**Quadcopter survey drone with gimbal camera**

**Who needs it**
- Survey and security teams who map sites and watch perimeters. They work from a vehicle with a crew of two and need steady zoom pictures from a small aircraft.

**Volume**
- 200 aircraft a year.

**Flight**
- Indian micro class: at most 2,000 g at take-off, with battery and camera.
- At least 36 minutes in the air with the camera running.
- Full thrust at least twice the weight, for gusts.

**Size**
- At most 1 m each way over the turning rotors, to suit our landing board.
- At most 300 mm high, to suit the vehicle's rack.

**Camera**
- Looks from straight down to 25° above the horizon, and pans 120° to each side.
- Keeps the horizon level with the aircraft banked 35°.
- At least 30 mm off the ground, however the camera happens to lie.
- The camera unit comes off without tools. Its mount carries 350 g.

**Handling and environment**
- Survives a drifting landing: the whole weight sideways on one foot.
- Gets home through light drizzle.
- The battery is changed in the field without tools.
- Connecting the battery must never turn a rotor. Someone at the aircraft has to release it first.
- A broken arm is replaced with hand tools, without soldering.

**Must fit**
- Our chargers: XT60, female half on the battery.
- USB-C for logs and firmware; microSD for pictures.

**Shop and suppliers**
- A general drone workshop: lathes, machining centres, sheet-metal cutting and folding, polymer printing, small moulding presses, board assembly, painting and anodising. Suppliers offer castings, extrusions, composite stock and parts, motors, cells, cameras and radio modules.

# The design

**What the limits leave**

The class limit fixes the hover thrust: 2.0 kg × 9.81 = 19.6 N, or 4.9 N per rotor. I take 13 N as one rotor's full thrust when I size the structure, and 20 N sideways at one foot for the drifting landing. Mass and endurance pull against each other, so the rotors come first.

**Large, slow rotors**

Four 406 mm propellers sweep 0.52 m². Ideal hover power is 19.6^1.5 / √(2 × 1.2 × 0.52) = 78 W. With losses, electronics and camera I allow 220 W. Propellers of 330 mm would raise the rotors' share by 406/330, or 23%, and cost about six minutes. Propellers of 457 mm with the same gap between discs would still fit in 1 m. They need arms 36 mm longer, though, which bend half as much again and add mass that I don't have.

The motors stand 325 mm from the centre, so neighbours are 460 mm apart and their discs pass with 54 mm between them. The motor is a 400 rpm/V outrunner. It gives 60/(2π × 400) = 0.024 N m/A, so 12.5 A gives 0.3 N m. The controllers limit it to that current and to 4,800 rpm. I expect about 12 N there.

**Energy by the gram**

Eight 21700 cells, four in series and two in parallel, hold 8 × 3.6 V × 5 Ah = 144 Wh in 552 g. High-rate pouch cells of about 180 Wh/kg would weigh 800 g. At 53 A peak each cell gives 26.5 A of its rated 45 A. The pack sits on top under a strap, so it can be changed without lifting or turning the aircraft.

**The camera goes under the nose**

Under the centre, the camera would balance better, but the front legs would cross its view at 45° of pan. With the pan axis 82 mm ahead of the centre, they cross at 66°. The battery lies towards the tail in return. I estimate that the centre of gravity still ends 10 mm ahead of the rotors' centre and 1 mm towards the satellite puck, so the front rotors carry 4 to 5% more than the average.

**Arms that are strong enough but ring**

Each arm is a 15 × 15 × 1 carbon tube. Full thrust bends it by 13 N × 253 mm = 3.3 N m at the outer root screws, where the drilled section sees 16 MPa; such a laminate takes several hundred lengthwise. The tip rises 0.4 mm. The same tube in aluminium would weigh 45 g instead of 25 g.

Stiffness is the weak side. Between two aluminium plates I estimate frame modes from 65 to 98 Hz, while the rotors turn at about 50 Hz in hover and 80 Hz at full speed. The top plate is carbon sheet, with about 50 GPa against 69. If all the give lay in that plate, the modes would fall by 15%, so the lowest stays above 55 Hz. A 20 mm tube would be 2.5 times as stiff, but adds about 36 g in all and moves the sideways modes to about 120 Hz, among the blade-passing frequencies. I keep 15 mm. The propellers are balanced, gyros and camera are soft-mounted, and the gyros' notch filters follow the rotors.

**Two plates make the centre**

The arms lie between two 1.5 mm plates. The lower one is 6061; the upper one is carbon sheet, which is 20 g lighter. A bonded block in each root keeps the clamp screws from crushing the tube, and a 4 mm spring pin takes shear without play. Broad diagonals in the top plate tie opposite arms together. The bottom plate also cools the speed controllers, which is why it isn't carbon. Four standoffs join the plates at the nose, so both carry the camera. Folding arms would add hinges and play, and the brief doesn't ask for them.

**A foot that catches**

The legs are 6 × 4 mm carbon tubes. Sideways, 20 N × 182 mm = 3.6 N m gives 214 MPa in the tube at its socket, well within the 1,000 MPa or so that pultruded carbon takes lengthwise. The socket is an aluminium bush through both walls of the arm. It presses on the upper wall with 264 N over a 5 mm neck, or 53 MPa. The arm's twist, 3.8 N m, makes 10 MPa of shear in the plain tube. Carbon laminate takes some 200 MPa in bearing and 50 in shear. The neck itself sees 20 MPa of shear, where 6061-T6 yields at about 140. The left front arm also has a 12 × 7 mm slot for the satellite lead between leg and root, which these sums leave out.

**Holding the picture still**

Three direct-drive motors turn pan, roll and tilt. Geared servos would bring play into a zoomed picture. Pan is the heaviest axis: about 255 g at a 40 mm radius of gyration, brought to 300°/s in 0.1 s, needs 0.021 N m. The motor gives 0.03 continuously and 0.06 at peak. Roll and tilt need less. The ball's centre lies 17.5 mm ahead of the pan axis, so the camera balances the roll motor behind it.

The tilt motor drives one side of the ball. A 6800 bearing on a stub axle carries the other, so no thin shaft is overhung. Pins and a screw stop each axis 5° beyond its range and protect the leads, which run through the hollow shafts.

Four silicone balls isolate the gimbal, with 5 mm of travel up, 4 down and 2.7 sideways. Headed pins catch it if a ball tears. The flight board has four soft mounts of its own: 1 N/mm under 32 g bounces at 28 Hz, below the rotors.

**Hands near the rotors**

A latch on the power board comes up safe whenever the battery is connected and holds all four throttle lines low. A button on the tail panel releases it, and the rotors then still wait for the pilot's command. The same panel carries the XT60 and the USB-C port.

**Made without moulds**

At 200 a year, moulds for 15 different plastic pieces wouldn't be repaid. Shells, covers and the battery case are sintered in PA12 with walls of about 1.2 mm, which allows bosses and cell saddles without draft. The skins of canopy, deck and lower shell are 1 mm, which saves 10 g. Metal plates are laser-cut. Leg bushes and motor cups are turned; yoke, pan arm and cradle are milled. The top plate is milled from bought carbon sheet and the legs are cut from bought tube, both wet, to bind the dust. Arms are bought cut and drilled. Motors, propellers, controllers, radio, zoom camera and the quick-release coupling are bought too.

**Wires first, then metal**

The motor wires are drawn into the empty tube and held to one flank; leg bush and root block go in beside them. Each arm ends in a plug. Power board, controllers and tail panel are soldered together on the bench. Bottom plate, arms, top plate, coupling, shells, legs, gimbal, battery and propellers follow in that order.

To change an arm, take off the battery, gimbal, antennas and covers. Then undo four screws, drive out one pin and unplug it, with the satellite lead on the left front arm.

**Check against the brief**

- Volume, 200 a year: met; no piece made here needs a mould.
- Mass, 2,000 g: to be tested. The pieces come to about 1,943 g and the leads to about 45 g, together 1,988 g. Adhesive, paint, and the boards' coating and small parts have to fit in the other 12 g, so their masses have to be added up before release, and the first aircraft must be weighed. A second satellite puck and an aluminium top plate would add about 20 g each, and 1.2 mm skins on canopy, deck and lower shell another 10 g, which would be 2% over. So there is no spare receiver, and the carbon plate's pin holes and the frame's stiffness have to be tested.
- Endurance, 36 min: to be tested. 220 W × 0.6 h = 132 Wh, or 92% of the pack.
- Thrust, twice the weight: to be tested. About 2.4 on a full pack. At 12 V the motor's free speed is only 4,800 rpm, so the margin shrinks at the end of a flight. Whether 39 N is left there has to be worked out from the resistance of motor and pack; if not, the motor needs more rpm/V.
- Width, 1 m: met, 866 mm.
- Height, 300 mm: met, 252 mm.
- Camera angles: met in movement, but a clear view all round is missed. 90° down, 40° up, 150° of pan each way and 40° of roll each way. The front legs cross the picture at 66° of pan, and at 25° up the propellers cross it over most of the pan beyond 20°. In a 35° bank the horizon stays level. A view out over the low side needs 35° up to reach it: a limit of 30° would stop 5° below, and 40° leaves 5° to spare, though the propellers cross that view too. For the legs and propellers I have no cheap cure, and the model has none. The buyer must answer before release: may the crew turn the nose towards the subject for a clear view? If not, I have to work out folding legs and another place for the camera.
- Ground clearance, 30 mm: met. 46 mm under the level ball, 37 mm at the roll stop, and 33 mm with the dampers fully down.
- Camera off without tools: met, by a push button.
- Mount, 350 g: to be tested; the coupling has to be bought for that load. The gimbal is about 335 g, so only 15 g is to spare.
- Drifting landing: leg, bush and plain arm hold by calculation; the bonded joints are to be tested. The left front arm isn't shown to hold until the stress at its slot is known; if that is too high, the slot must shrink or the wall there be thickened.
- Drizzle: to be tested. Foam gaskets keep drips out from above, but the belly is vented. The power, flight and gimbal boards need a protective coating, which the model lacks.
- Battery change without tools: met, by strap and plug.
- Safe connection: to be tested, with the latch's circuit.
- Arm change with hand tools, without soldering: to be tested. Arm, motor and plug come off as one, but the rear left plug is hard to reach, under a bar of the top plate and the battery's wires. If pliers can't part it there, the plug or the bar has to move.
- XT60, USB-C and microSD: met. The XT60 carries 53 A of its 60 A.
- Vibration remains the main risk. The first aircraft needs a tap test and a vibration log. For steady pictures, the stiffness of the gimbal's balls still has to be chosen, so that it bounces well below the rotors' 50 Hz.

design.py (build123d, millimetres) builds the pieces and their assembly, and ends with product, the parts list, where each made piece names the folder of its shop programs. Its other words: bodies: what moves as one, the first standing still; joins: how the copies of a body hold; joints: a tree, each at 0 in the pose drawn; cables: drawn only; order: each copy with the way it comes from, and how far; show: about six seconds of the product at work; in_place: wound, tied or threaded where it sits; yearly: how many are made in a year; spec: the ratings, loads, sizes and flows of such a product; drives: what moves each axis; tools: tool points with their payload; balances: it walks, flies, swims or balances. Part 1 of 3:

FILE: design.py
"""Survey quadcopter of the 2 kg class, with a three-axis ball gimbal. The nose points to -y."""

import functools
import math

from build123d import *


# Airframe. Heights count from the arms' undersides, places along an arm from the aircraft's axis.
ARM_Z = 184  # above the floor
ARM_ANGLES = (225, 315, 45, 135)  # front left, front right, rear right, rear left
ARM, ARM_EDGE = 15, 0.6
ARM_WALL = 1
ARM_IN = 49
ARM_OUT = 348
MOTOR_AT = 325
LEG_AT = 206
PUCK_AT = 165
PUCK_SCREW_AT, PUCK_SCREW_H = 160, 5
ROOT_SCREWS_AT = (54, 72)
ROOT_AT, ROOT_L, ROOT_W, ROOT_H = 65, 30, 12.8, 12.8
ROOT_WEB, ROOT_CHANNEL, ROOT_LEAD = 6, 10, 0.6
ROOT_PIN_AT, ROOT_PIN_D, ROOT_PIN_L, ROOT_PIN_CLEAR = 63, 4, 18, 4.2  # ISO 8752
DRAINS_AT, DRAIN = (95, 302), 2
WIRE_SLOT_AT, WIRE_SLOT = 297, (15, 9, 3.5)  # length, width, corner
WIRE_D, WIRE_PITCH, WIRE_SLOPE = 1.8, 2, 30  # the 20 AWG phases where they enter the arm
PUCK_SLOT_AT, PUCK_SLOT = 166, (12, 7)
SIDE_HOLE_AT, SIDE_HOLE_H, SIDE_HOLE = 84, 9.5, 4
PLUG_L, PLUG_W, PLUG_CAP = 39, 12.4, 2
CRUSH_D, CRUSH_L, CRUSH_EDGE, CRUSH_HOLE = 6, ARM - ARM_WALL, 0.2, 6.2
PLATE = 1.5
SEAT_T, SEAT_LOBE, SEAT_HOLE = 2, 9, 10.5
M2_CLEAR, M25_CLEAR, M3_CLEAR = 2.2, 2.8, 3.2
PRINTED_M2, PRINTED_M3, TAPPING_PILOT, HEAD_ROOM = 2.5, 3.5, 1.8, 4.8
SNUG, LOOSE = 0.3, 0.5  # room between a printed face and a cut one, and between two printed ones
BOND = 0.2  # a line of epoxy on a printed face

# Legs
LEG_D, LEG_WALL = 6, 1
LEG_BUSH_D, LEG_BUSH_BORE, LEG_BUSH_DEEP, LEG_HOLE = 8, 6.1, 12, 8.2
LEG_BUSH_SHOULDER, LEG_BUSH_LEAD, LEG_NECK_D, LEG_NECK_TOP, LEG_NECK_HOLE = ARM - ARM_WALL - BOND, 0.6, 5, ARM + 0.2, 5.1
LEG_FLANGE_D, LEG_FLANGE_RIM, LEG_FLANGE_T, LEG_FLANGE_FOOT = ARM, 0.8, 2, 9
LEG_PLUG_HEAD, LEG_PLUG_SPIGOT, LEG_PLUG_D, LEG_PLUG_THREAD = 1.5, 12, 3.8, 6.5
FOOT_D, FOOT_H, FOOT_SOLE, FOOT_BORE = 7.4, 14, 2, 5.5
LEG_L = ARM_Z + LEG_BUSH_DEEP - LEG_PLUG_HEAD - FOOT_SOLE

# Rotors
MOTOR_D, MOTOR_H, MOTOR_FOOT = 44.4, 19, 3.5
MOTOR_PCD = 25  # four M3, the usual 25 mm motor base
MOTOR_SHAFT, MOTOR_TUBE_D, MOTOR_TUBE_H = 4, 12, 14.5
MOTOR_BEARING, MOTOR_BEARINGS_H = (9, 4), (1, 10.5)  # 684: 4 x 9 x 4
STATOR_D, STATOR_STACK, STATOR_MID = 39, 6, 9
PROP_HUB_D, PROP_HUB_H = 22, 7
PROP_HOLES = 12  # two M3 and a 4 mm bore, the usual direct-mount hub
PROP_ANGLES = (142, 33, 137, 39)
CAP_D = 20
# radius; leading edge (ahead, high); trailing edge (ahead, high); thickness
BLADE = ((6, 8, 3.4, -8, 3.4, 6), (16, 8.5, 4.4, -8.5, 2.2, 5.4), (26, 10, 6, -11.5, 0, 4.6), (36, 12, 6.8, -17, -3, 4),
         (48, 15, 7.2, -23, -5, 3.6), (62, 17.5, 7.4, -25, -5.2, 3.4), (80, 18, 7.4, -24.5, -3.8, 3.2), (105, 16, 7.2, -21.5, -1.4, 2.8),
         (130, 13.5, 6.8, -18, 0.6, 2.4), (155, 11.5, 6.2, -14.5, 1.7, 2), (178, 9.5, 5.5, -11, 2.3, 1.7), (194, 7.5, 5, -8, 2.8, 1.3),
         (203, 4, 4.6, -5, 3.4, 0.9))

# Fuselage. Outlines are the right-hand half, from nose to tail: x, y, corner radius.
WALL, SKIN = 1.2, 1  # the skin is that of lower shell, canopy and deck
BELLY = -6
SEAM = ((27, -119.5, 14), (47, -108, 24), (61, -78, 24), (61, 94, 16), (55, 109, 9))
SHELL_LEVELS = ((BELLY, 7), (-2.5, 3.5), (ARM, 0))  # height, inset from the seam
RIM = 4
GASKET_T, GASKET_GAP = 1.5, 1  # foam, squeezed by a third
COVER_H = ARM + GASKET_GAP
SHOULDER_H, CROWN_H, SPLIT_Y = 21, 61, -38.5
CANOPY_LEVELS = (
    (COVER_H, ((0, -119.8, 200), *SEAM[:3], (61, SPLIT_Y, 2))),
    (SHOULDER_H, ((0, -121, 200), (27, -120.5, 14), (48, -109, 24), (62, -78, 24), (62, SPLIT_Y, 2))),
    (CROWN_H - 2, ((0, -99, 60), (23, -94, 16), (35, -82, 24), (41.5, -67, 20), (41.5, SPLIT_Y, 2))),
    (CROWN_H, ((0, -96.5, 58), (22, -92, 14), (33, -80.5, 22), (39, -66.5, 18), (39, SPLIT_Y, 2))))
PANEL_W, PANEL_Y, PANEL_H = 50, -121.5, (-4, 20.5)
PANEL_T = 3.5
EYE_D, EYE_PITCH, EYE_H = 10, 11, 5  # the rangefinder's two openings in that panel
FINDER, FINDER_NOSE, FINDER_POCKET = (28, 13, 10), 1.5, (44, 14, 8)  # its case, the length of its lens tubes, and its pocket
FINDER_Y = PANEL_Y + WALL + 2 * BOND
COVER_SCREWS = ((40, -92), (27, -48), (50, -10), (48, 90))  # two pairs in the canopy, two in the deck
POST_D, POST_FLOOR, POST_BORE = 8.8, 2.5, 6.3
BOSS_D, BOSS_H, INSERT_D, INSERT_L, INSERT_HOLE_L = 9, 22.2, 4, 4, 4.8
COVER_PEGS, PEG_D = ((27, -41.5), (48, 83.5)), 3  # a pair in the canopy, a pair in the deck
TRAY_H, TRAY_RIM, TRAY_WALL, TRAY_FLARE = 19.5, 24, 2, 1
GUTTER_H = ARM + PLATE + WALL
SEAM_GASKET_W = 118
VENTS, VENT_PITCH, VENT = 7, 6, (2.4, 22)
TAIL_VENTS_X = (42, 46.5)
TOP_PLATE = ((20, -107, 4), (45, -95, 5), (55.5, -72, 10), (55.5, 96, 6))
TOP_WINDOWS = (((10, -102, 2), (6, -92, 4), (6, -62, 3)), ((10, -56, 3), (20, -44, 4), (20, -40, 3), (6, -28, 4)), ((18, 27, 3), (19, 38, 3)),
               ((24, 45, 4), (38, 55, 10), (49, 63, 3), (49, 77, 3), (41.5, 79, 3), (41.5, 91, 6)))  # on the centre line
TOP_SIDE_WINDOWS = (((20, -98, 3), (33, -92, 3), (35, -86, 2), (43, -85, 3), (50.5, -70, 4), (50.5, -60, 2), (36, -56, 6), (20, -67, 4)),
                    ((28, -10, 5), (45, -29, 2), (50.5, -29, 2), (50.5, -17, 2), (44, -15, 3), (44, -5, 3), (50.5, -3, 2), (50.5, 34, 2), (28, 10, 5)))
CENTRE_HOLE = 26  # in both plates: over the belly's vents, and round the power board's capacitors
BOTTOM_PLATE = ((20.5, -107, 4), (22, -66, 8), (30, -57, 3), (43, -57, 3), (48, -61, 3), (55, -54, 3), (55, -46, 3), (44.5, -30, 8), (44.5, 30, 8),
                (55, 46, 3), (55, 54, 3), (48, 61, 3), (38, 58, 3), (38, 74, 5), (25, 85, 5), (25, 103, 3), (11, 103, 3), (11, 85, 3))
BOTTOM_WINDOWS = (((11, -101, 3), (11, -62, 3), (14, -47, 3)), ((26, 46, 2), (26, 53, 2), (13, 55, 3), (13, 79, 3)))

# Electrics. Each arm has a bay for its controller and plug; places in a bay are given for the rear right arm.
PCB = 1.6
ESC_AT, ESC = (17, -20), (26, 14, 6.4)
PAD_T = 0.5
ESC_PADS_X, ESC_PAD_PITCH, ESC_WIRE_HOLE = -1.5, 3.5, 1.75
MOTOR_PLUG_AT, MOTOR_PLUG_L, MOTOR_PLUG_PITCH, MOTOR_PLUG_R = (39, -2), 20, 4, 2.7  # MT30
POWER_BOARD, POWER_H, SPACER_AT = 62, 8, (26, -8.5)
INLET_X, INLET_Y, INLET_PITCH, INLET_HOLE, MAIN_WIRE_D = -8.5, 31.5, 8, 3.75, 4.3  # the 12 AWG pair from the battery's socket
INLET_TAB, MAIN_CORE_D, INLET_PROUD = (16, 8), 2.6, 2.5  # the board's tab round its joints, and their ends under it
FLIGHT_PLUG_X, PAYLOAD_PLUG_X, RADIO_PLUG_X, TAIL_PLUG_X = 14, -20.5, 20.5, -23.5  # on the power board
FLIGHT_Y, FLIGHT_BOARD, FLIGHT_HOLES, FLIGHT_SPACER = -78, 46, 30.5, 3  # M3 on the usual 30.5 square
CARRIER = (42, 42)
MOUNTS, MOUNT_D, MOUNT_H, MOUNT_NECK, MOUNT_WALL = (21, 21), 9, 8, 4, 0.7
RADIO_Y, RADIO, RADIO_FINS, RADIO_HOLES = 70, (74, 28, 11), 5, (40, 20)
ANTENNA_X, ANTENNA_D, ANTENNA_L = 31.5, 10, 120
SMA_D, SMA_L = 6.35, 12  # RP-SMA, 1/4-36

# Tail panel
TAIL_W, TAIL_T, TAIL_FACE, PORTS_H, PORTS_X = 76, 3, SEAM[-1][1], 8.3, 29.5
TAIL_SCREWS, TAIL_BOSS, TAIL_PILOT = (18, 99), (7, 11, 11), 2.3
SOCKET, SOCKET_NOSE, SOCKET_PINS, SOCKET_PIN_D = (15.5, 8.2), (13.3, 6, 7.5), 7.2, 3.5  # XT60
SOCKET_FLANGE, SOCKET_SCREWS, SOCKET_BACK, SOCKET_OUT, BATTERY_PLUG_L = (27, 12, 2.5), 21, 9, 1, 13  # XT60E-M
SWITCH_D, SWITCH_PITCH, SWITCH_THREAD, SWITCH_L, SWITCH_NUT = 8, 0.75, 8, 16, (10, 2)
USB = (11, 5, 12)

# Satellite puck. Heights count from the arm's top.
PUCK_D, PUCK_FOOT_D, PUCK_SEAM, PUCK_H = 52, 34, 5.5, 13
PUCK_WALL, PUCK_EAR, PUCK_POSTS, PUCK_SEAT = 1.2, 9, 31, 1.1
RECEIVER, RECEIVER_H = (24, 38, 1), 4.5
SLEEVE_D, SLEEVE_L, SLEEVE_HOLE = 5, ARM, 5.1

# Battery. Heights count from its underside.
PACK_W, PACK_H, PACK_EDGE = 82, 43.6, 7
PACK_Y = (-35, 74)
PACK_WALL, PACK_SEAM = 1.2, 21
PACK_TAIL = (19, 7)  # the slope at its rear end: length, drop
PACK_VENT, PACK_VENTS_X, PACK_VENTS_H, DRIP_EDGE = (24, 2.5), 22, 18.5, 1.5
PACK_LEAD_H = PACK_SEAM - MAIN_WIRE_D / 2 - SNUG
GRIP_Y, GRIP_W, GRIP_H, GRIP_CROWN = (31, 49), 69, 5, 1
LIP_Y, LIP_W, LIP_H, LIP_ARCH = (-33, -19), 66, 1.5, 10
STRAP_Y, STRAP_W, STRAP_T, STRAP_LAP = 17, 25, 1.2, 60
BAR_X, BAR_EDGE, BAR_POST = 46.5, 1.5, 4  # the strap's bars on the deck
CELL_D, CELL_L, CELL_PITCH, CELL_Y = 21.2, 70.3, 22.4, -22.4  # 21700 cells
CELL_LOW = PACK_WALL + CELL_D / 2
CELL_HIGH = CELL_LOW + CELL_PITCH * math.sin(math.radians(60))
UPPER_CELLS = [(CELL_Y + k * CELL_PITCH, CELL_HIGH) for k in range(4)]
LOWER_CELLS = [(CELL_Y + (k + 0.5) * CELL_PITCH, CELL_LOW) for k in range(4)]
SADDLE_X, SADDLE_T, SADDLE_END, SADDLE_SHORT = 26, 3, 2.7, 4
CUSHION_T, CUSHION_SQUEEZE = 5, 0.3
STRIP_T, STRIP_W, STRIP_TAB, MINUS_H = 0.3, 10, (2.6, 8), CELL_HIGH - 2
BMS_Y, BMS_W, BMS_H = 69.6, 76, (PACK_WALL, 35)

# Gimbal mount
GIMBAL_Y = -82
COUPLING, COUPLING_FIXED, COUPLING_FREE = (44, 50), 4.5, 3.5
COUPLING_HOLES, COUPLING_FREE_HOLES = (32, 40), (32, 24)
COUPLING_SPACER, COUPLING_BUTTON, COUPLING_SINK = 5, (4, 9, 3), (6.2, 2)
COUPLING_H = -PLATE - COUPLING_SPACER
PAYLOAD_LEAD_Y = -72
DAMPER_PLATE, DAMPERS, DAMPER_D, DAMPER_H, DAMPER_NECK = 2, (58, 44), 14, 14, 6
DAMPER_WALL, BUTTON_H = 1.5, 2.2
DROP_PIN_D, DROP_HEAD_D, DROP_HEAD_T, DROP_STROKE = 2.5, 8.5, 1, 4
UPPER_PLATE_Z = ARM_Z + COUPLING_H - COUPLING_FIXED - COUPLING_FREE - DAMPER_PLATE
LOWER_PLATE_Z = UPPER_PLATE_Z - DAMPER_H - DAMPER_PLATE
UPPER_DAMPER_PLATE = ((35, -28, 5.5), (35, -16, 5.5), (22, -16, 3), (22, 16, 3), (35, 16, 5.5), (35, 28, 5.5), (22, 28, 6), (17, 20, 3))
LOWER_DAMPER_PLATE = ((20, -23.5, 2), (24, -28, 3), (35, -28, 5.5), (35, -16, 5.5), (26, -16, 1.2), (26, 16, 1.2), (35, 16, 5.5), (35, 28, 5.5),
                      (19.5, 28, 3), (19.5, 44, 3))
BOX_W, BOX_Y, BOX_H, BOX_WALL = 38.6, (-16.8, 43.8), 7.5, 1  # the dampers keep 5 of travel over it, and 2.7 beside it
BOX_SCREWS, BOX_EAR = ((15.5, -20), (22.5, 8)), (6.4, 2)
GIMBAL_BOARD_W, GIMBAL_BOARD_Y, GIMBAL_BOARD_T, GIMBAL_BOARD_H = 36, (-15.5, 42.5), 1, 2
GIMBAL_WINDOW, GIMBAL_BOARD_HOLES = 15, ((-14.5, -12), (14.5, -12), (-14.5, 39), (14.5, 39))

# Gimbal. Its links count from the ball's centre.
BALL_Z, BALL_R, BALL_WALL = 79, 33, 1.3
BALL_GAP = 1  # to all that does not tilt with it
BALL_AHEAD = 17.5  # of the pan axis, so that the camera balances the roll motor
DRIVE_D, DRIVE_L, DRIVE_BORE, DRIVE_PCD, DRIVE_THREAD = 28, 13, 5, 13, 4.5
PILOT_D, PILOT_H, PILOT_PLAY = 8, 1, 0.04
CUP_D, CUP_L = 34, 15.5
CUP_FLOOR, CUP_BORE, CUP_SEAT, CUP_SEAT_L, CUP_HOLE, CUP_TAPS = 3, 28.5, 28.1, 2, 6, 23
STOP_AT, STOP_D, STOP_L, STOP_OUT, STOP_HOLE = 15.5, 1.5, 8, 2, 1.55  # the pin in each cup's rim
TRACK_W, TRACK_DEEP, TILT_STOP_AT = 2, 1.9, 11.5
PAN_RANGE, ROLL_RANGE, TILT_RANGE, OVERRUN = 150, 40, (-90, 40), 5  # the stops lie so far beyond each range
PAN_BUSH, TILT_BUSH, TILT_BUSH_PLAY = (4, 8, 1), (4, 9, 0.5), 0.02  # shank's length, flange's diameter and length
TAIL_RIBS_Y, TAIL_RIBS_Z = (24, 36), 9
HUB_D, HUB_FOOT_D, HUB_T, HUB_LAND = 34.4, 22, 6, 2.4
PAN_FACE = LOWER_PLATE_Z - CUP_FLOOR - DRIVE_L - BALL_Z
ROLL_FACE = 41
PAN_ARM_W, PAN_ARM_T, PAN_ARM_END, PAN_ARM_R = 14, 6, 9, 14
PAN_ARM_TOP = PAN_FACE - HUB_T
PAN_ARM_BACK = ROLL_FACE + DRIVE_L + CUP_FLOOR + PAN_ARM_T
PAN_ARM_KNEES = (BALL_AHEAD + 21, 25)  # y of the upper one, z of the lower one
GROOVE_W, GROOVE_DEEP, GROOVE_R = 5, 3.5, 8
TAIL_Y = 77
YOKE_IN, YOKE_T, YOKE_H, YOKE_TIP = 35, 3, 24, 7.5
YOKE_BACK, YOKE_DIAGONAL, YOKE_GROOVE = 5, 53, (4, 3)
YOKE_TAPS, LEAD_SLOT_Y = 18.6, -2.7
SIDE_CAP_D, SIDE_CAP_X, SIDE_CAP_WALL, SIDE_CAP_ROOM = 31, {-1: 42.2, 1: 44.5}, 1.2, 2.8
COVER_FLOOR = 2.6  # under the heads of the covers' screws, whose tips stay clear of the motors' backs
SIDE_CAP_FLOOR = {-1: 2.2, 1: COVER_FLOOR}  # the left cover is lower and has no motor behind it
TILT_FACE = YOKE_IN - DRIVE_L
CRADLE_L, CRADLE_T, CRADLE_TOP, CRADLE_LEFT = 24, 3, 12, (-23, -17)
BEARING_BORE, BEARING_D, BEARING_W, BEARING_LIP = 10, 19, 5, 17  # 6800
BEARING_SEAT = BEARING_D + 0.02  # room for retaining compound
STUB_D, STUB_SHOULDER_D, STUB_BODY_L, STUB_PLAY, STUB_FLOAT = 17, 12.4, 9, 0.02, 0.5
CAMERA, CAMERA_Y, CAMERA_HOLES, LENS_D, LENS_Y = 26, (-11, 21), (16, 14), 21, -24.2
BEZEL_Y, WINDOW_Y, WINDOW_D, WINDOW_T = -29.2, -27.4, 22, 1.5
BALL_SCREWS = ((-11, 22), (11, 22), (0, -25))  # x, z
BALL_RIB, BALL_TONGUE, TONGUE_PLAY, BALL_BED = 4, (1.5, 2.5, 0.6), 0.1, (33, 1.5)  # the tongue's width, length and lead-in
CARD_HOLDER, CARD = (14, 2), (11, 1, 1.5)  # microSD: its width and thickness, and how far it stands out when it is latched
CARD_PORT_D, CARD_PORT_Y, CARD_PORT_T, CARD_WELL, CARD_CAP_D = 30, 27, 1.5, 3.2, 35

BASE = (Align.CENTER, Align.CENTER, Align.MIN)
HANG = (Align.CENTER, Align.CENTER, Align.MAX)


def corner(a, b, c, radius):
    """Start, middle and end of the arc that rounds the corner b."""
    u, v = (b - a).normalized(), (c - b).normalized()
    half = math.radians(u.get_angle(v)) / 2
    reach = radius * math.tan(half)
    return b - u * reach, b + (v - u).normalized() * radius * (1 / math.cos(half) - 1), b + v * reach


def rounded(corners, plane=Plane.XY):
    """A sketch through corners (x, y) or (x, y, radius)."""
    spots = [Vector(c[0], c[1]) for c in corners]
    turns = [corner(spots[k - 1], spots[k], spots[(k + 1) % len(spots)], c[2]) if len(c) > 2 and c[2] else (spots[k],)
             for k, c in enumerate(corners)]
    with BuildSketch(plane) as sketch:
        with BuildLine():
            for k, turn in enumerate(turns):
                Line(turns[k - 1][-1], turn[0])
                if len(turn) == 3:
                    ThreePointArc(*turn)
        make_face()
    return sketch.sketch


def whole(half):
    """Both halves of an outline."""
    return [*half, *((-c[0], *c[1:]) for c in reversed(half) if c[0])]


def plan(half, inset=0, z=0):
    """A symmetric outline at a height, drawn in all round by inset."""
    corners, moved = whole(half), []
    spots = [Vector(c[0], c[1]) for c in corners]
    for k, c in enumerate(corners):
        u, v = (spots[k] - spots[k - 1]).normalized(), (spots[(k + 1) % len(spots)] - spots[k]).normalized()
        spot = spots[k] + Vector(-u.Y - v.Y, u.X + v.X) * (inset / (1 + u.dot(v)))
        moved.append((spot.X, spot.Y, max(c[2] - inset, 0.5)))
    return rounded(moved, Plane.XY.offset(z))


def pairs(spots):
    """Each spot on the left and on the right."""
    return [(side * x, y) for x, y in spots for side in (-1, 1)]


def grid(size, y=0):
    """The corners of a rectangle on the centre line."""
    return pairs([(size[0] / 2, y - size[1] / 2), (size[0] / 2, y + size[1] / 2)])


def on_arm(angle, along, across=0):
    """x and y of a place on an arm."""
    c, s = math.cos(math.radians(angle)), math.sin(math.radians(angle))
    return along * c - across * s, along * s + across * c


ROOT_HOLES = [on_arm(angle, at) for angle in ARM_ANGLES for at in ROOT_SCREWS_AT]
ROOT_PINS = [on_arm(angle, ROOT_PIN_AT) for angle in ARM_ANGLES]
BAY_ANGLES = [angle - 45 for angle in ARM_ANGLES]
POWER_HOLES = [on_arm(angle, *SPACER_AT) for angle in BAY_ANGLES]
MOTOR_HOLES = [on_arm(angle, MOTOR_PCD / 2) for angle in (0, 180, 90, 270)]
DRIVE_HOLES = [on_arm(angle, DRIVE_PCD / 2) for angle in (45, 135, 225, 315)]


# Arms and legs

def make_plain_arm():
    """Carbon tube, which its supplier cuts and drills. Between aluminium plates the arms ring at 65 Hz in twist, 76 to 81 sideways and 90 to 98 up and down.

    The carbon top plate lowers these by 15% at most. The rotors pass through them as they change speed, so the propellers are balanced, gyros and camera are soft-mounted, and the gyros' notch filters follow the rotors.
    """
    with BuildPart() as arm:
        with BuildSketch(Plane.YZ.offset(ARM_IN)):
            with Locations((0, ARM / 2)):
                RectangleRounded(ARM, ARM, ARM_EDGE)
                Rectangle(ARM - 2 * ARM_WALL, ARM - 2 * ARM_WALL, mode=Mode.SUBTRACT)
        extrude(amount=ARM_OUT - PLUG_CAP - ARM_IN)
        with Locations(*[(at, 0, ARM) for at in (*ROOT_SCREWS_AT, MOTOR_AT - MOTOR_PCD / 2, MOTOR_AT + MOTOR_PCD / 2)]):
            Hole(M3_CLEAR / 2)
        with Locations((ROOT_PIN_AT, 0, ARM)):
            Hole(ROOT_PIN_CLEAR / 2)
        with Locations((LEG_AT, 0, ARM)):
            Hole(LEG_NECK_HOLE / 2)
        with BuildSketch():
            with Locations((LEG_AT, 0)):
                Circle(LEG_HOLE / 2)
            with Locations(*[(MOTOR_AT + x, y) for x, y in MOTOR_HOLES[:2]]):
                Circle(CRUSH_HOLE / 2)
            with Locations(*[(at, 0) for at in DRAINS_AT]):
                Circle(DRAIN / 2)
        extrude(amount=ARM / 2, mode=Mode.SUBTRACT)
        with BuildSketch(Plane.XY.offset(ARM)):
            with Locations((WIRE_SLOT_AT, 0)):
                RectangleRounded(*WIRE_SLOT)
        extrude(amount=-ARM / 2, mode=Mode.SUBTRACT)
    return arm.part


def make_left_front_arm():
    """The plain arm, with the hole of the puck's sleeve and the ways for its lead, which leaves by the flank that faces the nose."""
    with BuildPart() as arm:
        add(make_plain_arm())
        with BuildSketch(Plane.XY.offset(ARM)):
            with Locations((PUCK_SLOT_AT, 0)):
                SlotOverall(*PUCK_SLOT)
        extrude(amount=-ARM / 2, mode=Mode.SUBTRACT)
        with BuildSketch(Plane.XZ):
            with Locations((PUCK_SCREW_AT, PUCK_SCREW_H)):
                Circle(SLEEVE_HOLE / 2)
        extrude(amount=ARM, both=True, mode=Mode.SUBTRACT)
        with BuildSketch(Plane.XZ):
            with Locations((SIDE_HOLE_AT, SIDE_HOLE_H)):
                Circle(SIDE_HOLE / 2)
        extrude(amount=-ARM, mode=Mode.SUBTRACT)
    return arm.part


def make_root_block():
    """Slid in beside the wires and bonded, so that screws and pin bear on metal; its two channels are then stopped with sealant"""
    with BuildPart() as block:
        Box(ROOT_L, ROOT_W, ROOT_H)
        chamfer(block.edges().filter_by(Axis.Y), ROOT_LEAD)
        with Locations((0, ROOT_W / 2), (0, -ROOT_W / 2)):
            Box(ROOT_L, ROOT_W - ROOT_WEB, ROOT_CHANNEL, mode=Mode.SUBTRACT)
        with Locations(*[(at - ROOT_AT, 0) for at in ROOT_SCREWS_AT]):
            Hole(3 / 2)
        with Locations((ROOT_PIN_AT - ROOT_AT, 0)):
            Hole(ROOT_PIN_D / 2)
    return block.part


def make_root_pin():
    """A slotted spring pin through both plates and the block, its slot in line with the arm; it takes the shear of a landing without play"""
    wall, lead_in, slot = 0.8, 0.75, 0.48
    with BuildPart() as pin:
        Cylinder(ROOT_PIN_D / 2, ROOT_PIN_L, align=HANG)
        chamfer(pin.edges().filter_by(GeomType.CIRCLE), lead_in, wall / 2)
        Hole(ROOT_PIN_D / 2 - wall)
        with Locations((0, -ROOT_PIN_D / 2)):
            Box(slot, ROOT_PIN_D, ROOT_PIN_L, align=HANG, mode=Mode.SUBTRACT)
    return pin.part


def make_end_plug():
    """Closes the arm; the two crush sleeves pin it there. The origin is on the motor's axis."""
    end = ARM_OUT - MOTOR_AT
    with BuildPart() as plug:
        with Locations((end - PLUG_CAP - PLUG_L / 2, 0)):
            Box(PLUG_L, PLUG_W, PLUG_W)
        chamfer(plug.edges().group_by(Axis.X)[0], 0.8)
        with Locations((end - PLUG_CAP / 2, 0)):
            Box(PLUG_CAP, ARM, ARM)
        chamfer(plug.edges().group_by(Axis.X)[-1], 0.8)
        with BuildSketch():
            RectangleRounded(MOTOR_PCD - 9, PLUG_W - 2.4, 2)  # lightening
            with Locations(*MOTOR_HOLES[:2]):
                Circle(CRUSH_D / 2 + BOND)
        extrude(amount=ARM, both=True, mode=Mode.SUBTRACT)
    return plug.part


def make_crush_sleeve():
    """Goes up through the arm's lower wall until it meets the upper one, and is bonded there. The motor bolt's head bears on it alone"""
    with BuildPart() as sleeve:
        Cylinder(CRUSH_D / 2, CRUSH_L, align=BASE)
        chamfer(sleeve.edges().filter_by(GeomType.CIRCLE), CRUSH_EDGE)
        Hole(M3_CLEAR / 2)
    return sleeve.part


MOTOR_PINS = ((-MOTOR_PLUG_PITCH / 2, MOTOR_PLUG_R), (MOTOR_PLUG_PITCH / 2, MOTOR_PLUG_R), (0, MOTOR_PLUG_R + MOTOR_PLUG_PITCH * math.sin(math.radians(60))))


def make_motor_plug():
    """A keyed three-pole plug in its socket, at the open side of the frame. An arm is wired on the bench, and changed with its motor"""
    with BuildPart() as plug:
        with BuildSketch(Plane.YZ):
            Polygon(*MOTOR_PINS, align=None)
            offset(amount=MOTOR_PLUG_R)
        extrude(amount=MOTOR_PLUG_L / 2, both=True)
    return plug.part


def make_motor_seat():
    """A cross that carries the motor's four screws"""
    with BuildPart() as seat:
        with BuildSketch() as cross:
            SlotCenterToCenter(MOTOR_PCD, SEAT_LOBE)
            SlotCenterToCenter(MOTOR_PCD, SEAT_LOBE, rotation=90)
            fillet(cross.vertices().sort_by_distance((0, 0))[:4], 5)
            Circle(SEAT_HOLE / 2, mode=Mode.SUBTRACT)
            with Locations(*MOTOR_HOLES):
                Circle(M3_CLEAR / 2, mode=Mode.SUBTRACT)
        extrude(amount=SEAT_T)
    return seat.part


def make_grommet():
    """A closed boot that grips the three motor wires where they enter the arm. The origin is on the arm's top."""
    length, width, radius = WIRE_SLOT
    slant = Plane((0, 0, 0), (0, 1, 0), (math.cos(math.radians(WIRE_SLOPE)), 0, math.sin(math.radians(WIRE_SLOPE))))
    with BuildPart() as grommet:
        with BuildSketch(slant):
            SlotOverall(3 * WIRE_PITCH + 2, WIRE_PITCH + 2)
        extrude(amount=5, both=True)
        split(bisect_by=Plane.XY)
        for more, low, high in ((1, 0, 0.8), (0, -ARM_WALL, 0), (0.6, -ARM_WALL - 0.8, -ARM_WALL)):
            with BuildSketch(Plane.XY.offset(low)):
                RectangleRounded(length + 2 * more, width + 2 * more, radius + more)
            extrude(amount=high - low)
        with BuildSketch(slant):
            SlotOverall(3 * WIRE_PITCH, WIRE_PITCH)
        extrude(amount=length, both=True, mode=Mode.SUBTRACT)
    return grommet.part


def make_lead_grommet():
    """For a 4 mm hole in a 1 mm panel; the origin is on the arm's flank"""
    with BuildPart() as grommet:
        with Locations((0, 0, 0.6), (0, 0, -ARM_WALL - 0.6)):
            Cylinder(6.5 / 2, 1.2)
        fillet(grommet.edges().filter_by(GeomType.CIRCLE), 0.45)
        Cylinder(SIDE_HOLE / 2, ARM_WALL, align=HANG)
        Hole(2.5 / 2)
    return grommet.part


def make_leg_bush():
    """A socket, bonded in both walls once the wires are in. The leg stands on its floor, and its flange lifts the arm under both flanks"""
    r, neck = LEG_BUSH_D / 2, LEG_NECK_D / 2
    with BuildPart() as bush:
        revolve(rounded([(0, -LEG_FLANGE_T), (LEG_FLANGE_FOOT / 2, -LEG_FLANGE_T), (LEG_FLANGE_D / 2, -LEG_FLANGE_RIM), (LEG_FLANGE_D / 2, 0), (r, 0),
                         (r, LEG_BUSH_SHOULDER - LEG_BUSH_LEAD), (r - LEG_BUSH_LEAD, LEG_BUSH_SHOULDER), (neck, LEG_BUSH_SHOULDER), (neck, LEG_NECK_TOP),
                         (0, LEG_NECK_TOP)], Plane.XZ), Axis.Z)
        with Locations(Plane.YX.offset(LEG_FLANGE_T)):
            CounterSinkHole(LEG_BUSH_BORE / 2, LEG_BUSH_BORE / 2 + 0.4, LEG_FLANGE_T + LEG_BUSH_DEEP, 90)
        Hole(M25_CLEAR / 2)
    return bush.part


def make_leg():
    """Pultruded carbon tube that runs up into the arm's bush."""
    with BuildPart() as leg:
        with BuildSketch():
            Circle(LEG_D / 2)
            Circle(LEG_D / 2 - LEG_WALL, mode=Mode.SUBTRACT)
        extrude(amount=LEG_L)
    return leg.part


def make_leg_plug():
    """Bonded in the leg's top, and drawn up against the bush's floor by an M2.5 screw"""
    with BuildPart() as plug:
        Cylinder(LEG_D / 2, LEG_PLUG_HEAD, align=BASE)
        Cylinder(LEG_PLUG_D / 2, LEG_PLUG_SPIGOT, align=HANG)
        chamfer(plug.edges().group_by(Axis.Z)[0] + plug.edges().group_by(Axis.Z)[-1], 0.4)
        with Locations((0, 0, LEG_PLUG_HEAD)):
            Hole(2.5 / 2, LEG_PLUG_THREAD)
            Hole(2.05 / 2, LEG_PLUG_THREAD + 1.6)
    return plug.part


def make_foot():
    """Stretched over the leg's end."""
    with BuildPart() as foot:
        Cylinder(FOOT_D / 2, FOOT_H, align=BASE)
        fillet(foot.edges().group_by(Axis.Z)[0], FOOT_SOLE)
        with Locations((0, 0, FOOT_H)):
            Hole(FOOT_BORE / 2, FOOT_H - FOOT_SOLE)
    return foot.part


# Rotors

def make_motor_base():
    with BuildPart() as base:
        with BuildSketch():
            Circle(10)
            SlotCenterToCenter(MOTOR_PCD, 8)
            SlotCenterToCenter(MOTOR_PCD, 8, rotation=90)
            with Locations(*MOTOR_HOLES):
                Circle(3 / 2, mode=Mode.SUBTRACT)
        extrude(amount=MOTOR_FOOT)
        Cylinder(MOTOR_TUBE_D / 2, MOTOR_TUBE_H, align=BASE)
        Hole(MOTOR_BEARING[0] / 2)
    return base.part


def make_motor_windings():
    """Eighteen coils on a laminated star."""
    with BuildPart() as stator:
        with BuildSketch(Plane.XY.offset(STATOR_MID)):
            Circle(STATOR_D / 2)
            Circle(STATOR_D / 2 - 1.2, mode=Mode.SUBTRACT)
            Circle(11)
            Circle(MOTOR_TUBE_D / 2, mode=Mode.SUBTRACT)
        extrude(amount=STATOR_STACK / 2, both=True)
        with BuildSketch(Plane.XY.offset(STATOR_MID)):
            with PolarLocations(14.5, 18):
                Trapezoid(5.4, 8, 82, rotation=90)
        extrude(amount=STATOR_STACK / 2 + 2, both=True)
    return stator.part


def make_motor_bearing():
    with BuildPart() as bearing:
        Cylinder(MOTOR_BEARING[0] / 2, MOTOR_BEARING[1], align=BASE)
        Hole(MOTOR_SHAFT / 2 + 0.02)
    return bearing.part


def make_motor_bell():
    """Flux ring with its magnets, six spokes, hub, shaft and clip."""
    rim, seat = MOTOR_D / 2, 9
    with BuildPart() as bell:
        section = rounded([(0, 0.3), (3.2, 0.3), (3.2, 0.9), (MOTOR_SHAFT / 2, 0.9), (MOTOR_SHAFT / 2, MOTOR_TUBE_H + 0.1), (seat, MOTOR_TUBE_H + 0.1),
                           (seat, 16.5), (STATOR_D / 2 + 0.4, 14), (STATOR_D / 2 + 0.4, 5.5), (rim - 1, 5.5), (rim - 1, 3.8), (rim, 3.8), (rim, 13.8),
                           (rim - 1.2, 15.2), (seat, MOTOR_H - 1), (seat, MOTOR_H), (MOTOR_SHAFT / 2, MOTOR_H), (MOTOR_SHAFT / 2, MOTOR_H + 5),
                           (0, MOTOR_H + 5)], Plane.XZ)
        revolve(section, Axis.Z)
        with BuildSketch(Plane.XY.offset(13)) as windows:
            Circle(STATOR_D / 2)
            Circle(seat + 1, mode=Mode.SUBTRACT)
            with PolarLocations(rim / 2, 6):
                Rectangle(rim, 2.6, mode=Mode.SUBTRACT)
            fillet(windows.vertices(), 1.2)
        extrude(amount=MOTOR_H, mode=Mode.SUBTRACT)
        with Locations((-PROP_HOLES / 2, 0, MOTOR_H), (PROP_HOLES / 2, 0, MOTOR_H)):
            Hole(3 / 2, 4)
    return bell.part


def aerofoil(radius, lead_y, lead_z, trail_y, trail_z, thick):
    """The blade's section at a radius: nearly an ellipse at the root, cambered further out."""
    lead, chord = Vector(lead_y, lead_z), Vector(trail_y - lead_y, trail_z - lead_z)
    up, out = Vector(chord.Y, -chord.X).normalized(), min(max(radius - BLADE[0][0], 0) / 30, 1)
    with BuildSketch(Plane.YZ.offset(radius)) as section:
        with BuildLine():
            for side in (1, -1):
                Spline(*[lead + chord * t + up * (side * thick * math.sqrt(t * (1 - t)) * (1 + out * (0.4 - t)) + out * 0.12 * chord.length * t * (1 - t))
                         for t in (0, 0.05, 0.2, 0.5, 0.8, 0.95, 1)])
        make_face()
    return section.sketch


@functools.cache
def make_propeller_ccw():
    """16 x 5.4 inch, turning anticlockwise as seen from above."""
    with BuildPart() as propeller:
        blade = loft([aerofoil(*row) for row in BLADE])
        add(blade, rotation=(0, 0, 180))
        Cylinder(PROP_HUB_D / 2, PROP_HUB_H, align=BASE)
        Hole(MOTOR_SHAFT / 2 + 0.02)
        with Locations((-PROP_HOLES / 2, 0), (PROP_HOLES / 2, 0)):
            Hole(M3_CLEAR / 2)
    return propeller.part


def make_propeller_cw():
    with BuildPart() as propeller:
        add(make_propeller_ccw())
        mirror(about=Plane.XZ, mode=Mode.REPLACE)
    return propeller.part


def make_propeller_cap():
    with BuildPart() as cap:
        with BuildSketch():
            Circle(CAP_D / 2)
            Circle(MOTOR_SHAFT / 2 + 0.5, mode=Mode.SUBTRACT)
            with GridLocations(PROP_HOLES, 0, 2, 1):
                Circle(M3_CLEAR / 2, mode=Mode.SUBTRACT)
        extrude(amount=PLATE)
    return cap.part


# Satellite puck

def make_puck_base():
    """A dish with two ears that spring against the arm's flanks, and a spout that lines the slot of its lead."""
    r, foot, ear_x, ear_z = PUCK_D / 2, PUCK_FOOT_D / 2, PUCK_SCREW_AT - PUCK_AT, PUCK_SCREW_H - ARM
    with BuildPart() as base:
        lip = r - PUCK_WALL - SNUG
        revolve(rounded([(0, 0), (foot, 0), (r, PUCK_SEAM - 1), (r, PUCK_SEAM), (lip, PUCK_SEAM), (lip, PUCK_SEAM + 1.2), (lip - 1, PUCK_SEAM + 1.2),
                         (lip - 1, PUCK_SEAM - 0.8), (foot - 0.3, PUCK_WALL), (0, PUCK_WALL)], Plane.XZ), Axis.Z)
        for side in (-1, 1):
            with BuildSketch(Plane.XZ.offset(side * (ARM / 2 + 0.05))):
                with Locations((ear_x, ear_z)):
                    Circle(PUCK_EAR / 2)
                    Rectangle(PUCK_EAR, -ear_z, align=(Align.CENTER, Align.MIN))
                    Circle(M25_CLEAR / 2, mode=Mode.SUBTRACT)
            extrude(amount=side * WALL)
        with Locations((0, -PUCK_POSTS / 2), (0, PUCK_POSTS / 2)):
            Cylinder(3.6, RECEIVER_H, align=BASE)
            Cylinder(HEAD_ROOM / 2, RECEIVER_H - PUCK_SEAT, align=BASE, mode=Mode.SUBTRACT)
            Hole(PRINTED_M2 / 2)
        for less, high, mode in ((SNUG, 0, Mode.ADD), (SNUG + 1, PUCK_WALL, Mode.SUBTRACT)):
            with BuildSketch(Plane.XY.offset(high)):
                with Locations((PUCK_SLOT_AT - PUCK_AT, 0)):
                    SlotOverall(PUCK_SLOT[0] - 2 * less, PUCK_SLOT[1] - 2 * less)
            extrude(amount=-high - ARM_WALL - 0.1, mode=mode)
    return base.part


def make_puck_lid():
    r, edge = PUCK_D / 2, PUCK_SEAM + 3.2
    with BuildPart() as lid:
        revolve(rounded([(r, PUCK_SEAM), (r, edge, 2), (r - 9, PUCK_H, 18), (0, PUCK_H), (0, PUCK_H - PUCK_WALL), (r - 9.3, PUCK_H - PUCK_WALL, 16.8),
                         (r - PUCK_WALL, edge - 0.8, 0.8), (r - PUCK_WALL, PUCK_SEAM)], Plane.XZ), Axis.Z)
        with Locations(*[(0, side * PUCK_POSTS / 2, RECEIVER_H + RECEIVER[2]) for side in (-1, 1)]):
            Cylinder(2.6, 6.2, align=BASE)
            Cylinder(TAPPING_PILOT / 2, 5, align=BASE, mode=Mode.SUBTRACT)
    return lid.part


def make_receiver():
    """Satellite receiver with its ceramic patch on top, and its compass on the side away from the phases"""
    with BuildPart() as receiver:
        with BuildSketch():
            RectangleRounded(*RECEIVER[:2], 5)
            with GridLocations(0, PUCK_POSTS, 1, 2):
                Circle(PRINTED_M2 / 2, mode=Mode.SUBTRACT)
        extrude(amount=RECEIVER[2])
        Box(22, 22, RECEIVER[2] + 4, align=BASE)
        with Locations((0, -7)):
            Box(12, 8, 2.4, align=HANG)
    return receiver.part


def make_puck_sleeve():
    """Bonded in both flanks of the arm, and tapped M2.5 for the puck's two screws"""
    with BuildPart() as sleeve:
        Cylinder(SLEEVE_D / 2, SLEEVE_L)
        chamfer(sleeve.edges().filter_by(GeomType.CIRCLE), 0.3)
        Hole(2.5 / 2)
    return sleeve.part


# Centre frame and shells

def make_top_plate():
    """Two broad diagonals tie opposite arms together, so that the frame does not rack in a turn; its nose carries the coupling's standoffs

    Milled from quasi-isotropic carbon sheet of about 50 GPa.
    """
    with BuildPart() as plate:
        with BuildSketch():
            add(rounded(whole(TOP_PLATE)))
            add([rounded(whole(half)) for half in TOP_WINDOWS], mode=Mode.SUBTRACT)
            add([rounded([(side * x, y, r) for x, y, r in window][::side]) for window in TOP_SIDE_WINDOWS for side in (-1, 1)], mode=Mode.SUBTRACT)
            for spots, d in ((ROOT_HOLES + pairs(COVER_SCREWS) + grid(COUPLING_HOLES, GIMBAL_Y), M3_CLEAR), (ROOT_PINS, ROOT_PIN_D),
                             (grid(MOUNTS, FLIGHT_Y), MOUNT_NECK), (pairs(COVER_PEGS), PEG_D + 2 * SNUG), ([(0, 0)], CENTRE_HOLE)):
                with Locations(*spots):
                    Circle(d / 2, mode=Mode.SUBTRACT)
        extrude(amount=PLATE)
    return plate.part


def make_bottom_plate():
    """It cools the speed controllers too"""
    with BuildPart() as plate:
        with BuildSketch():
            add(rounded(whole(BOTTOM_PLATE)))
            add([rounded(whole(half)) for half in BOTTOM_WINDOWS], mode=Mode.SUBTRACT)
            for spots, d in ((ROOT_HOLES + POWER_HOLES + grid(COUPLING_HOLES, GIMBAL_Y) + pairs([TAIL_SCREWS]), M3_CLEAR), (ROOT_PINS, ROOT_PIN_D),
                             (grid(RADIO_HOLES, RADIO_Y), M25_CLEAR), (pairs([(ANTENNA_X, RADIO_Y)]), SMA_D + 2 * SNUG),
                             (pairs(COVER_SCREWS[1:2]), POST_D + 0.8), ([(0, 0)], CENTRE_HOLE)):
                with Locations(*spots):
                    Circle(d / 2, mode=Mode.SUBTRACT)
        extrude(amount=PLATE)
    return plate.part


def nose_panel(low, high):
    """The flat panel between two heights, seen from the front; the seam runs across it."""
    return rounded(whole([(PANEL_W / 2, z, 1.5 * (z in PANEL_H)) for z in (low, high)]), Plane.XZ.offset(-PANEL_Y))


def make_lower_shell():
    """A tub with the nose panel, notches for the arms and the tail panel, and eight hollow posts. The cover screws alone hold it, and it drops off past the coupling."""
    floor, (_, low), (knee_h, knee), _ = BELLY + SKIN, *SHELL_LEVELS
    with BuildPart() as shell:
        loft([plan(SEAM, inset, z) for z, inset in SHELL_LEVELS], ruled=True)
        extrude(nose_panel(PANEL_H[0], ARM), PANEL_T, dir=(0, 1, 0))
        with Locations((0, PANEL_Y + 5, PANEL_H[0])):
            Box(PANEL_W - 3, 6, ARM - 1 - PANEL_H[0], align=BASE)
        loft([plan(SEAM, low + 0.6, floor), plan(SEAM, knee + SKIN, knee_h + 0.6), plan(SEAM, SKIN + 0.3, ARM - SKIN)], ruled=True, mode=Mode.SUBTRACT)
        extrude(plan(SEAM, RIM, ARM - SKIN - 1), SKIN + 1, mode=Mode.SUBTRACT)
        with Locations(Location((0, FINDER_Y - BOND, EYE_H), (90, 0, 0))):
            Box(*FINDER_POCKET, align=HANG, mode=Mode.SUBTRACT)
            with GridLocations(EYE_PITCH, 0, 2, 1):
                Cylinder(EYE_D / 2, FINDER_NOSE, align=BASE, mode=Mode.SUBTRACT)
        with Locations((0, 0, -LOOSE)):
            with PolarLocations(ARM_IN + 40, 4, 45):
                Box(60, ARM + 2 * LOOSE, 2 * ARM, align=BASE, mode=Mode.SUBTRACT)
        with Locations((0, TAIL_FACE, -LOOSE)):
            Box(TAIL_W + 2 * LOOSE, 4 * RIM, 2 * ARM, align=BASE, mode=Mode.SUBTRACT)
        with Locations(*[(x, y, BELLY + 0.8) for x, y in pairs(COVER_SCREWS)]):
            Cylinder(POST_D / 2, ARM - BELLY - 0.8, align=BASE)
        with Locations(*[(x, y, BELLY) for x, y in pairs(COVER_SCREWS)]):
            Cylinder(POST_BORE / 2, ARM - BELLY - POST_FLOOR, align=BASE, mode=Mode.SUBTRACT)
            Hole(PRINTED_M3 / 2)
        with BuildSketch(Plane.XY.offset(BELLY)):  # vents, antenna holes and the coupling's window
            with Locations((0, RADIO_Y), (0, 0)):
                with GridLocations(VENT_PITCH, 0, VENTS, 1):
                    SlotOverall(VENT[1], VENT[0], rotation=90)
            with Locations(*pairs([(ANTENNA_X, RADIO_Y)])):
                Circle(SMA_D / 2 + 0.5)
            with Locations((0, GIMBAL_Y)):
                RectangleRounded(COUPLING[0] + 2 * LOOSE, COUPLING[1] + 2 * LOOSE, 3)
                RectangleRounded(COUPLING[0] + COUPLING_BUTTON[0] + 2 * LOOSE, COUPLING_BUTTON[1] + 2 * LOOSE, 0.5)
        extrude(amount=WALL, mode=Mode.SUBTRACT)
        with BuildSketch(Plane.XZ.offset(-TAIL_FACE - 1)):
            with Locations(*pairs([(x, 5.5) for x in TAIL_VENTS_X])):
                SlotOverall(10, VENT[0], rotation=90)
        extrude(amount=8, mode=Mode.SUBTRACT)
    return shell.part


def make_tail_panel():
    """Carries the battery's socket, the safety switch and the service port on the bottom plate, so that no soldered wire ties a cover"""
    inside, (x, y), (width, depth, height) = TAIL_FACE - TAIL_T, TAIL_SCREWS, TAIL_BOSS
    with BuildPart() as panel:
        with BuildSketch(Plane.XZ.offset(-TAIL_FACE)):
            Rectangle(TAIL_W, ARM, align=(Align.CENTER, Align.MIN))
            with Locations((0, PORTS_H)):
                Rectangle(SOCKET[0] + 2 * SNUG, SOCKET[1] + 2 * SNUG, mode=Mode.SUBTRACT)
                with GridLocations(SOCKET_SCREWS, 0, 2, 1):
                    Circle(M25_CLEAR / 2, mode=Mode.SUBTRACT)
            with Locations((PORTS_X, PORTS_H)):
                Circle(SWITCH_D / 2 + BOND, mode=Mode.SUBTRACT)
            with Locations((-PORTS_X, PORTS_H)):
                RectangleRounded(USB[0] + 2 * BOND, USB[1] + 2 * BOND, 1 + BOND, mode=Mode.SUBTRACT)
        extrude(amount=TAIL_T)
        with Locations((0, inside - depth / 2)):
            Box(2 * x, depth, PLATE, align=BASE)
            with GridLocations(2 * x, 0, 2, 1):
                Box(width, depth, height, align=BASE)
        with Locations(*pairs([(x, y)])):
            Hole(TAIL_PILOT / 2)
    return panel.part


def make_gasket():
    """With the seam's gasket it keeps drips out from above; below it the fuselage is vented"""
    with BuildPart() as gasket:
        with BuildSketch():
            add(plan(SEAM, 0.5))
            add(plan(SEAM, RIM), mode=Mode.SUBTRACT)
        extrude(amount=GASKET_T)
    return gasket.part


def make_seam_gasket():
    """Between the deck's front and the canopy's back"""
    with BuildPart() as gasket:
        with BuildSketch():
            RectangleRounded(SEAM_GASKET_W, SHOULDER_H - TRAY_H + PACK_WALL, 0.5, align=(Align.CENTER, Align.MAX))
        extrude(amount=GASKET_T)
    return gasket.part


def make_cover_boss():
    """Its insert lies flush and bears on the top plate, so that the screw does not draw it out"""
    with BuildPart() as boss:
        with Locations((0, 0, ARM + PLATE)):
            Cylinder(BOSS_D / 2, BOSS_H - ARM - PLATE, align=BASE)
    return boss.part


def make_cover_peg():
    """Enters the top plate"""
    with BuildPart() as peg:
        with Locations((0, 0, ARM)):
            Cylinder(PEG_D / 2, SHOULDER_H - LOOSE - ARM, align=BASE)
        chamfer(peg.edges().group_by(Axis.Z)[0], 0.5)
    return peg.part

def make_canopy():
    """The faceted front cover over the flight controller."""
    (_, foot), (_, shoulder), (brow_h, brow), _ = CANOPY_LEVELS
    with BuildPart() as canopy:
        loft([plan(half, 0, z) for z, half in CANOPY_LEVELS], ruled=True)
        extrude(nose_panel(COVER_H, PANEL_H[1]), PANEL_T, dir=(0, 1, 0))
        loft([plan(foot, SKIN, COVER_H + SKIN), plan(shoulder, SKIN + 0.2, SHOULDER_H), plan(brow, SKIN + 0.3, brow_h - 0.3),
              plan(brow, SKIN + 1.8, CROWN_H - SKIN)], ruled=True, mode=Mode.SUBTRACT)
        extrude(plan(SEAM, RIM, COVER_H), TRAY_H - PACK_WALL - COVER_H, mode=Mode.SUBTRACT)
        with Locations(*pairs(COVER_SCREWS[:2])):
            add(make_cover_boss())
        with Locations(*pairs(COVER_PEGS[:1])):
            add(make_cover_peg())
        for side in (-1, 1):  # webs that tie the bosses to the walls
            (x0, y0), (x1, y1) = [(side * x, y) for x, y in COVER_SCREWS[:2]]
            extrude(rounded([(y0 + 2, SHOULDER_H - 2), (y0 + 2, SHOULDER_H + 13), (y0 - 3, SHOULDER_H + 13), (y0 - 20.2, SHOULDER_H),
                             (y0 - 20.2, SHOULDER_H - 2)], Plane.YZ.offset(x0)), WALL / 2, both=True)
            extrude(rounded([(y1 - 2, SHOULDER_H - 2), (SPLIT_Y - 1, SHOULDER_H - 2), (SPLIT_Y - 1, SHOULDER_H + 18), (y1 - 2, SHOULDER_H + 1)],
                            Plane.YZ.offset(x1)), WALL / 2, both=True)
        with Locations(*[(x, y, ARM + PLATE) for x, y in pairs(COVER_SCREWS[:2])]):
            Cylinder(INSERT_D / 2, INSERT_HOLE_L, align=BASE, mode=Mode.SUBTRACT)
    return canopy.part


def pack_plan(more, z):
    """The battery's footprint, grown by more."""
    return rounded(whole([(PACK_W / 2 + more, PACK_Y[0] - more, 1 + max(more, 0)), (PACK_W / 2 + more, PACK_Y[1] + more, 1 + max(more, 0))]),
                   Plane.XY.offset(z))


def make_deck():
    """The rear cover, with the battery's closed tray. The strap lies in a gutter across it, under a bar on each side; the gutter drains the tray overboard."""
    plate, under, front, way, side = ARM + PLATE, TRAY_H - PACK_WALL, SPLIT_Y + GASKET_GAP, STRAP_W + 1.5, SEAM[2][0]
    with BuildPart() as deck:
        loft([plan(SEAM, 0, COVER_H), plan(SEAM, -1, SHOULDER_H - 1), plan(SEAM, 0.2, SHOULDER_H)], ruled=True)
        extrude(plan(SEAM, RIM, COVER_H), SHOULDER_H - SKIN - COVER_H, mode=Mode.SUBTRACT)
        split(bisect_by=Plane.XZ.offset(-front), keep=Keep.BOTTOM)
        with Locations((0, front, under)):
            Box(SEAM_GASKET_W, WALL, SHOULDER_H - under, align=(Align.CENTER, Align.MIN, Align.MIN))
        extrude(pack_plan(LOOSE + TRAY_WALL, under), TRAY_RIM - under)
        with BuildSketch(Plane.XY.offset(plate)):  # ribs that carry the battery down to the top plate
            with Locations(*pairs([(31.5, 5)])):
                Rectangle(WALL, 74)
            with Locations((0, 42)):
                Rectangle(63 + WALL, WALL)
        extrude(amount=under - plate)
        with Locations((0, STRAP_Y, plate)):  # the gutter and the bars
            Box(2 * (side - 1), way + 2 * WALL, SHOULDER_H - plate, align=BASE)
            Box(2 * BAR_X, way + 2 * BAR_POST, TRAY_RIM - plate, align=BASE)
        with BuildSketch(Plane.XZ.offset(-STRAP_Y)):
            with Locations((0, GUTTER_H)):
                Rectangle(2 * (side + RIM), TRAY_RIM, align=(Align.CENTER, Align.MIN))
            with Locations((0, TRAY_H)):
                RectangleRounded(2 * BAR_X, TRAY_RIM - TRAY_H, BAR_EDGE, align=(Align.CENTER, Align.MIN), mode=Mode.SUBTRACT)
        extrude(amount=way / 2, both=True, mode=Mode.SUBTRACT)
        loft([pack_plan(LOOSE, TRAY_H), pack_plan(LOOSE, TRAY_RIM - TRAY_FLARE), pack_plan(LOOSE + TRAY_FLARE, TRAY_RIM)], ruled=True, mode=Mode.SUBTRACT)
        with Locations(*pairs(COVER_SCREWS[2:])):
            add(make_cover_boss())
        with Locations(*pairs(COVER_PEGS[1:])):
            add(make_cover_peg())
        with Locations(*[(x, y, plate) for x, y in pairs(COVER_SCREWS[2:])]):
            Cylinder(INSERT_D / 2, INSERT_HOLE_L, align=BASE, mode=Mode.SUBTRACT)
    return deck.part


# Boards and bought electrics

def make_power_board():
    """The battery's two joints lie on a tab behind the controllers, with air over and under them."""
    half, (left, right), end = POWER_BOARD / 2, (INLET_X - INLET_TAB[0] / 2, INLET_X + INLET_TAB[0] / 2), INLET_Y + INLET_TAB[1] / 2
    with BuildPart() as board:
        with BuildSketch():
            add(rounded([(-half, -half, 3), (half, -half, 3), (half, half, 3), (right, half, 1), (right, end, 2), (left, end, 2), (left, half, 1), (-half, half, 3)]))
            with Locations(*POWER_HOLES):
                Circle(M3_CLEAR / 2, mode=Mode.SUBTRACT)
            with Locations((INLET_X, INLET_Y)):
                with GridLocations(INLET_PITCH, 0, 2, 1):
                    Circle(INLET_HOLE / 2, mode=Mode.SUBTRACT)
            with Locations(*[on_arm(angle, ESC_PADS_X, ESC_AT[1] + side * ESC_PAD_PITCH) for angle in BAY_ANGLES for side in (-1, 1)]):
                Circle(ESC_WIRE_HOLE / 2, mode=Mode.SUBTRACT)
        extrude(amount=PCB)
    return board.part


def make_flight_board():
    with BuildPart() as board:
        with BuildSketch():
            RectangleRounded(FLIGHT_BOARD, FLIGHT_BOARD, 4)
            with GridLocations(FLIGHT_HOLES, FLIGHT_HOLES, 2, 2):
                Circle(M3_CLEAR / 2, mode=Mode.SUBTRACT)
        extrude(amount=PCB)
    return board.part


def make_flight_carrier():
    """Steel, so that the flight board weighs about 32 g. On its close-set soft mounts it bounces at 28 Hz and rocks at 34 or less, under the rotors' 49 to 80."""
    with BuildPart() as carrier:
        with BuildSketch():
            RectangleRounded(*CARRIER, 4)
            with GridLocations(*MOUNTS, 2, 2):
                Circle(MOUNT_NECK / 2, mode=Mode.SUBTRACT)
            with GridLocations(FLIGHT_HOLES, FLIGHT_HOLES, 2, 2):
                Circle(3 / 2, mode=Mode.SUBTRACT)
        extrude(amount=PLATE)
    return carrier.part


def make_gimbal_board():
    """The motor and camera leads rise through its window to the sockets round it."""
    with BuildPart() as board:
        with BuildSketch():
            add(rounded(whole([(GIMBAL_BOARD_W / 2, y, 2) for y in GIMBAL_BOARD_Y])))
            RectangleRounded(GIMBAL_WINDOW, GIMBAL_WINDOW, 2, mode=Mode.SUBTRACT)
            with Locations(*GIMBAL_BOARD_HOLES):
                Circle(M2_CLEAR / 2, mode=Mode.SUBTRACT)
        extrude(amount=GIMBAL_BOARD_T)
    return board.part


def make_battery_socket():
    """The XT60's male half, whose pins are dead when it is open; the origin is on the panel's inside."""
    mouth, (width, height, depth) = TAIL_T + SOCKET_OUT, SOCKET_NOSE
    with BuildPart() as socket:
        with BuildSketch():
            RectangleRounded(*SOCKET_FLANGE[:2], 2)
            with GridLocations(SOCKET_SCREWS, 0, 2, 1):
                Circle(2.5 / 2, mode=Mode.SUBTRACT)
        extrude(amount=-SOCKET_FLANGE[2])
        with Locations((0, 0, mouth)):
            Box(*SOCKET, mouth + SOCKET_BACK, align=HANG)
            Box(width + 0.1, height + 0.1, depth + 0.3, align=HANG, mode=Mode.SUBTRACT)
        with Locations(*[(x, y, mouth - depth - 0.3) for x, y in pairs([(SOCKET_PINS / 2, 0)])]):
            Cylinder(SOCKET_PIN_D / 2, depth - 0.5, align=BASE)
    return socket.part


def make_battery_plug():
    """The XT60's female half on the battery's lead, with its live contacts shrouded; the origin is on its shoulder."""
    with BuildPart() as plug:
        Box(*SOCKET_NOSE, align=HANG)
        chamfer(plug.edges().group_by(Axis.Z)[0], 0.5)
        with GridLocations(SOCKET_PINS, 0, 2, 1):
            Hole(SOCKET_PIN_D / 2)
        Box(*SOCKET, BATTERY_PLUG_L, align=BASE)
    return plug.part


def make_safety_switch():
    """A momentary button, lit while no throttle pulse can reach a controller; one press releases the power board's latch. The origin is on the panel's face."""
    with BuildPart() as switch:
        Cylinder(SWITCH_D / 2 + 1, 1.2, align=BASE)
        chamfer(switch.edges().group_by(Axis.Z)[-1], 0.5)
        Cylinder(SWITCH_D / 2 - 1, 1.6, align=BASE)
        Cylinder(SWITCH_D / 2, SWITCH_THREAD, align=HANG)
        Cylinder(SWITCH_D / 2 - 0.6, SWITCH_L, align=HANG)
    return switch.part


def make_switch_nut():
    with BuildPart() as nut:
        with BuildSketch():
            RegularPolygon(SWITCH_NUT[0] / 2, 6, major_radius=False)
            Circle(SWITCH_D / 2, mode=Mode.SUBTRACT)
        extrude(amount=SWITCH_NUT[1])
    return nut.part


def make_service_port():
    """USB-C, for the flight logs and the firmware; the origin is on the panel's face."""
    width, height, depth = USB
    with BuildPart() as port:
        for more, length in ((0, -depth), (1.2, 1)):
            with BuildSketch():
                RectangleRounded(width + 2 * more, height + 2 * more, 1 + more)
            extrude(amount=length)
        with BuildSketch(Plane.XY.offset(1)):
            SlotOverall(8.4, 2.6)
            Rectangle(6.7, 0.7, mode=Mode.SUBTRACT)
        extrude(amount=-6.2, mode=Mode.SUBTRACT)
    return port.part


def make_rangefinder():
    """Looks ahead by a sending and a receiving lens. It is bedded in silicone, which seals the panel's openings too; the origin is on its case's face."""
    tube, lens, crown = EYE_D / 2 - BOND, EYE_D / 2 - 0.8, FINDER_NOSE - SNUG
    with BuildPart() as finder:
        Box(*FINDER, align=HANG)
        fillet(finder.edges().filter_by(Axis.Z), 1)
        for x, _ in pairs([(EYE_PITCH / 2, 0)]):
            section = [(0, 0), (tube, 0), (tube, FINDER_NOSE), (lens, FINDER_NOSE), (lens, crown - 0.8), (lens / 2, crown, 10), (0, crown)]
            revolve(rounded([(x + r, *rest) for r, *rest in section], Plane.XZ), Axis((x, 0, 0), (0, 0, 1)))
    return finder.part


def make_speed_controller():
    with BuildPart() as controller:
        Box(*ESC, align=BASE)
        fillet(controller.edges().filter_by(Axis.X), 1)
    return controller.part


def make_thermal_pad():
    with BuildPart() as pad:
        Box(ESC[0] - 2, ESC[1] - 3, PAD_T, align=BASE)
    return pad.part


def make_spacer(length, bore, outside=6):
    with BuildPart() as spacer:
        Cylinder(outside / 2, length, align=BASE)
        chamfer(spacer.edges().filter_by(GeomType.CIRCLE), 0.2)
        Hole(bore / 2)
    return spacer.part


def make_soft_mount():
    return damper_ball(MOUNT_D, MOUNT_H, MOUNT_NECK, MOUNT_WALL, PLATE)
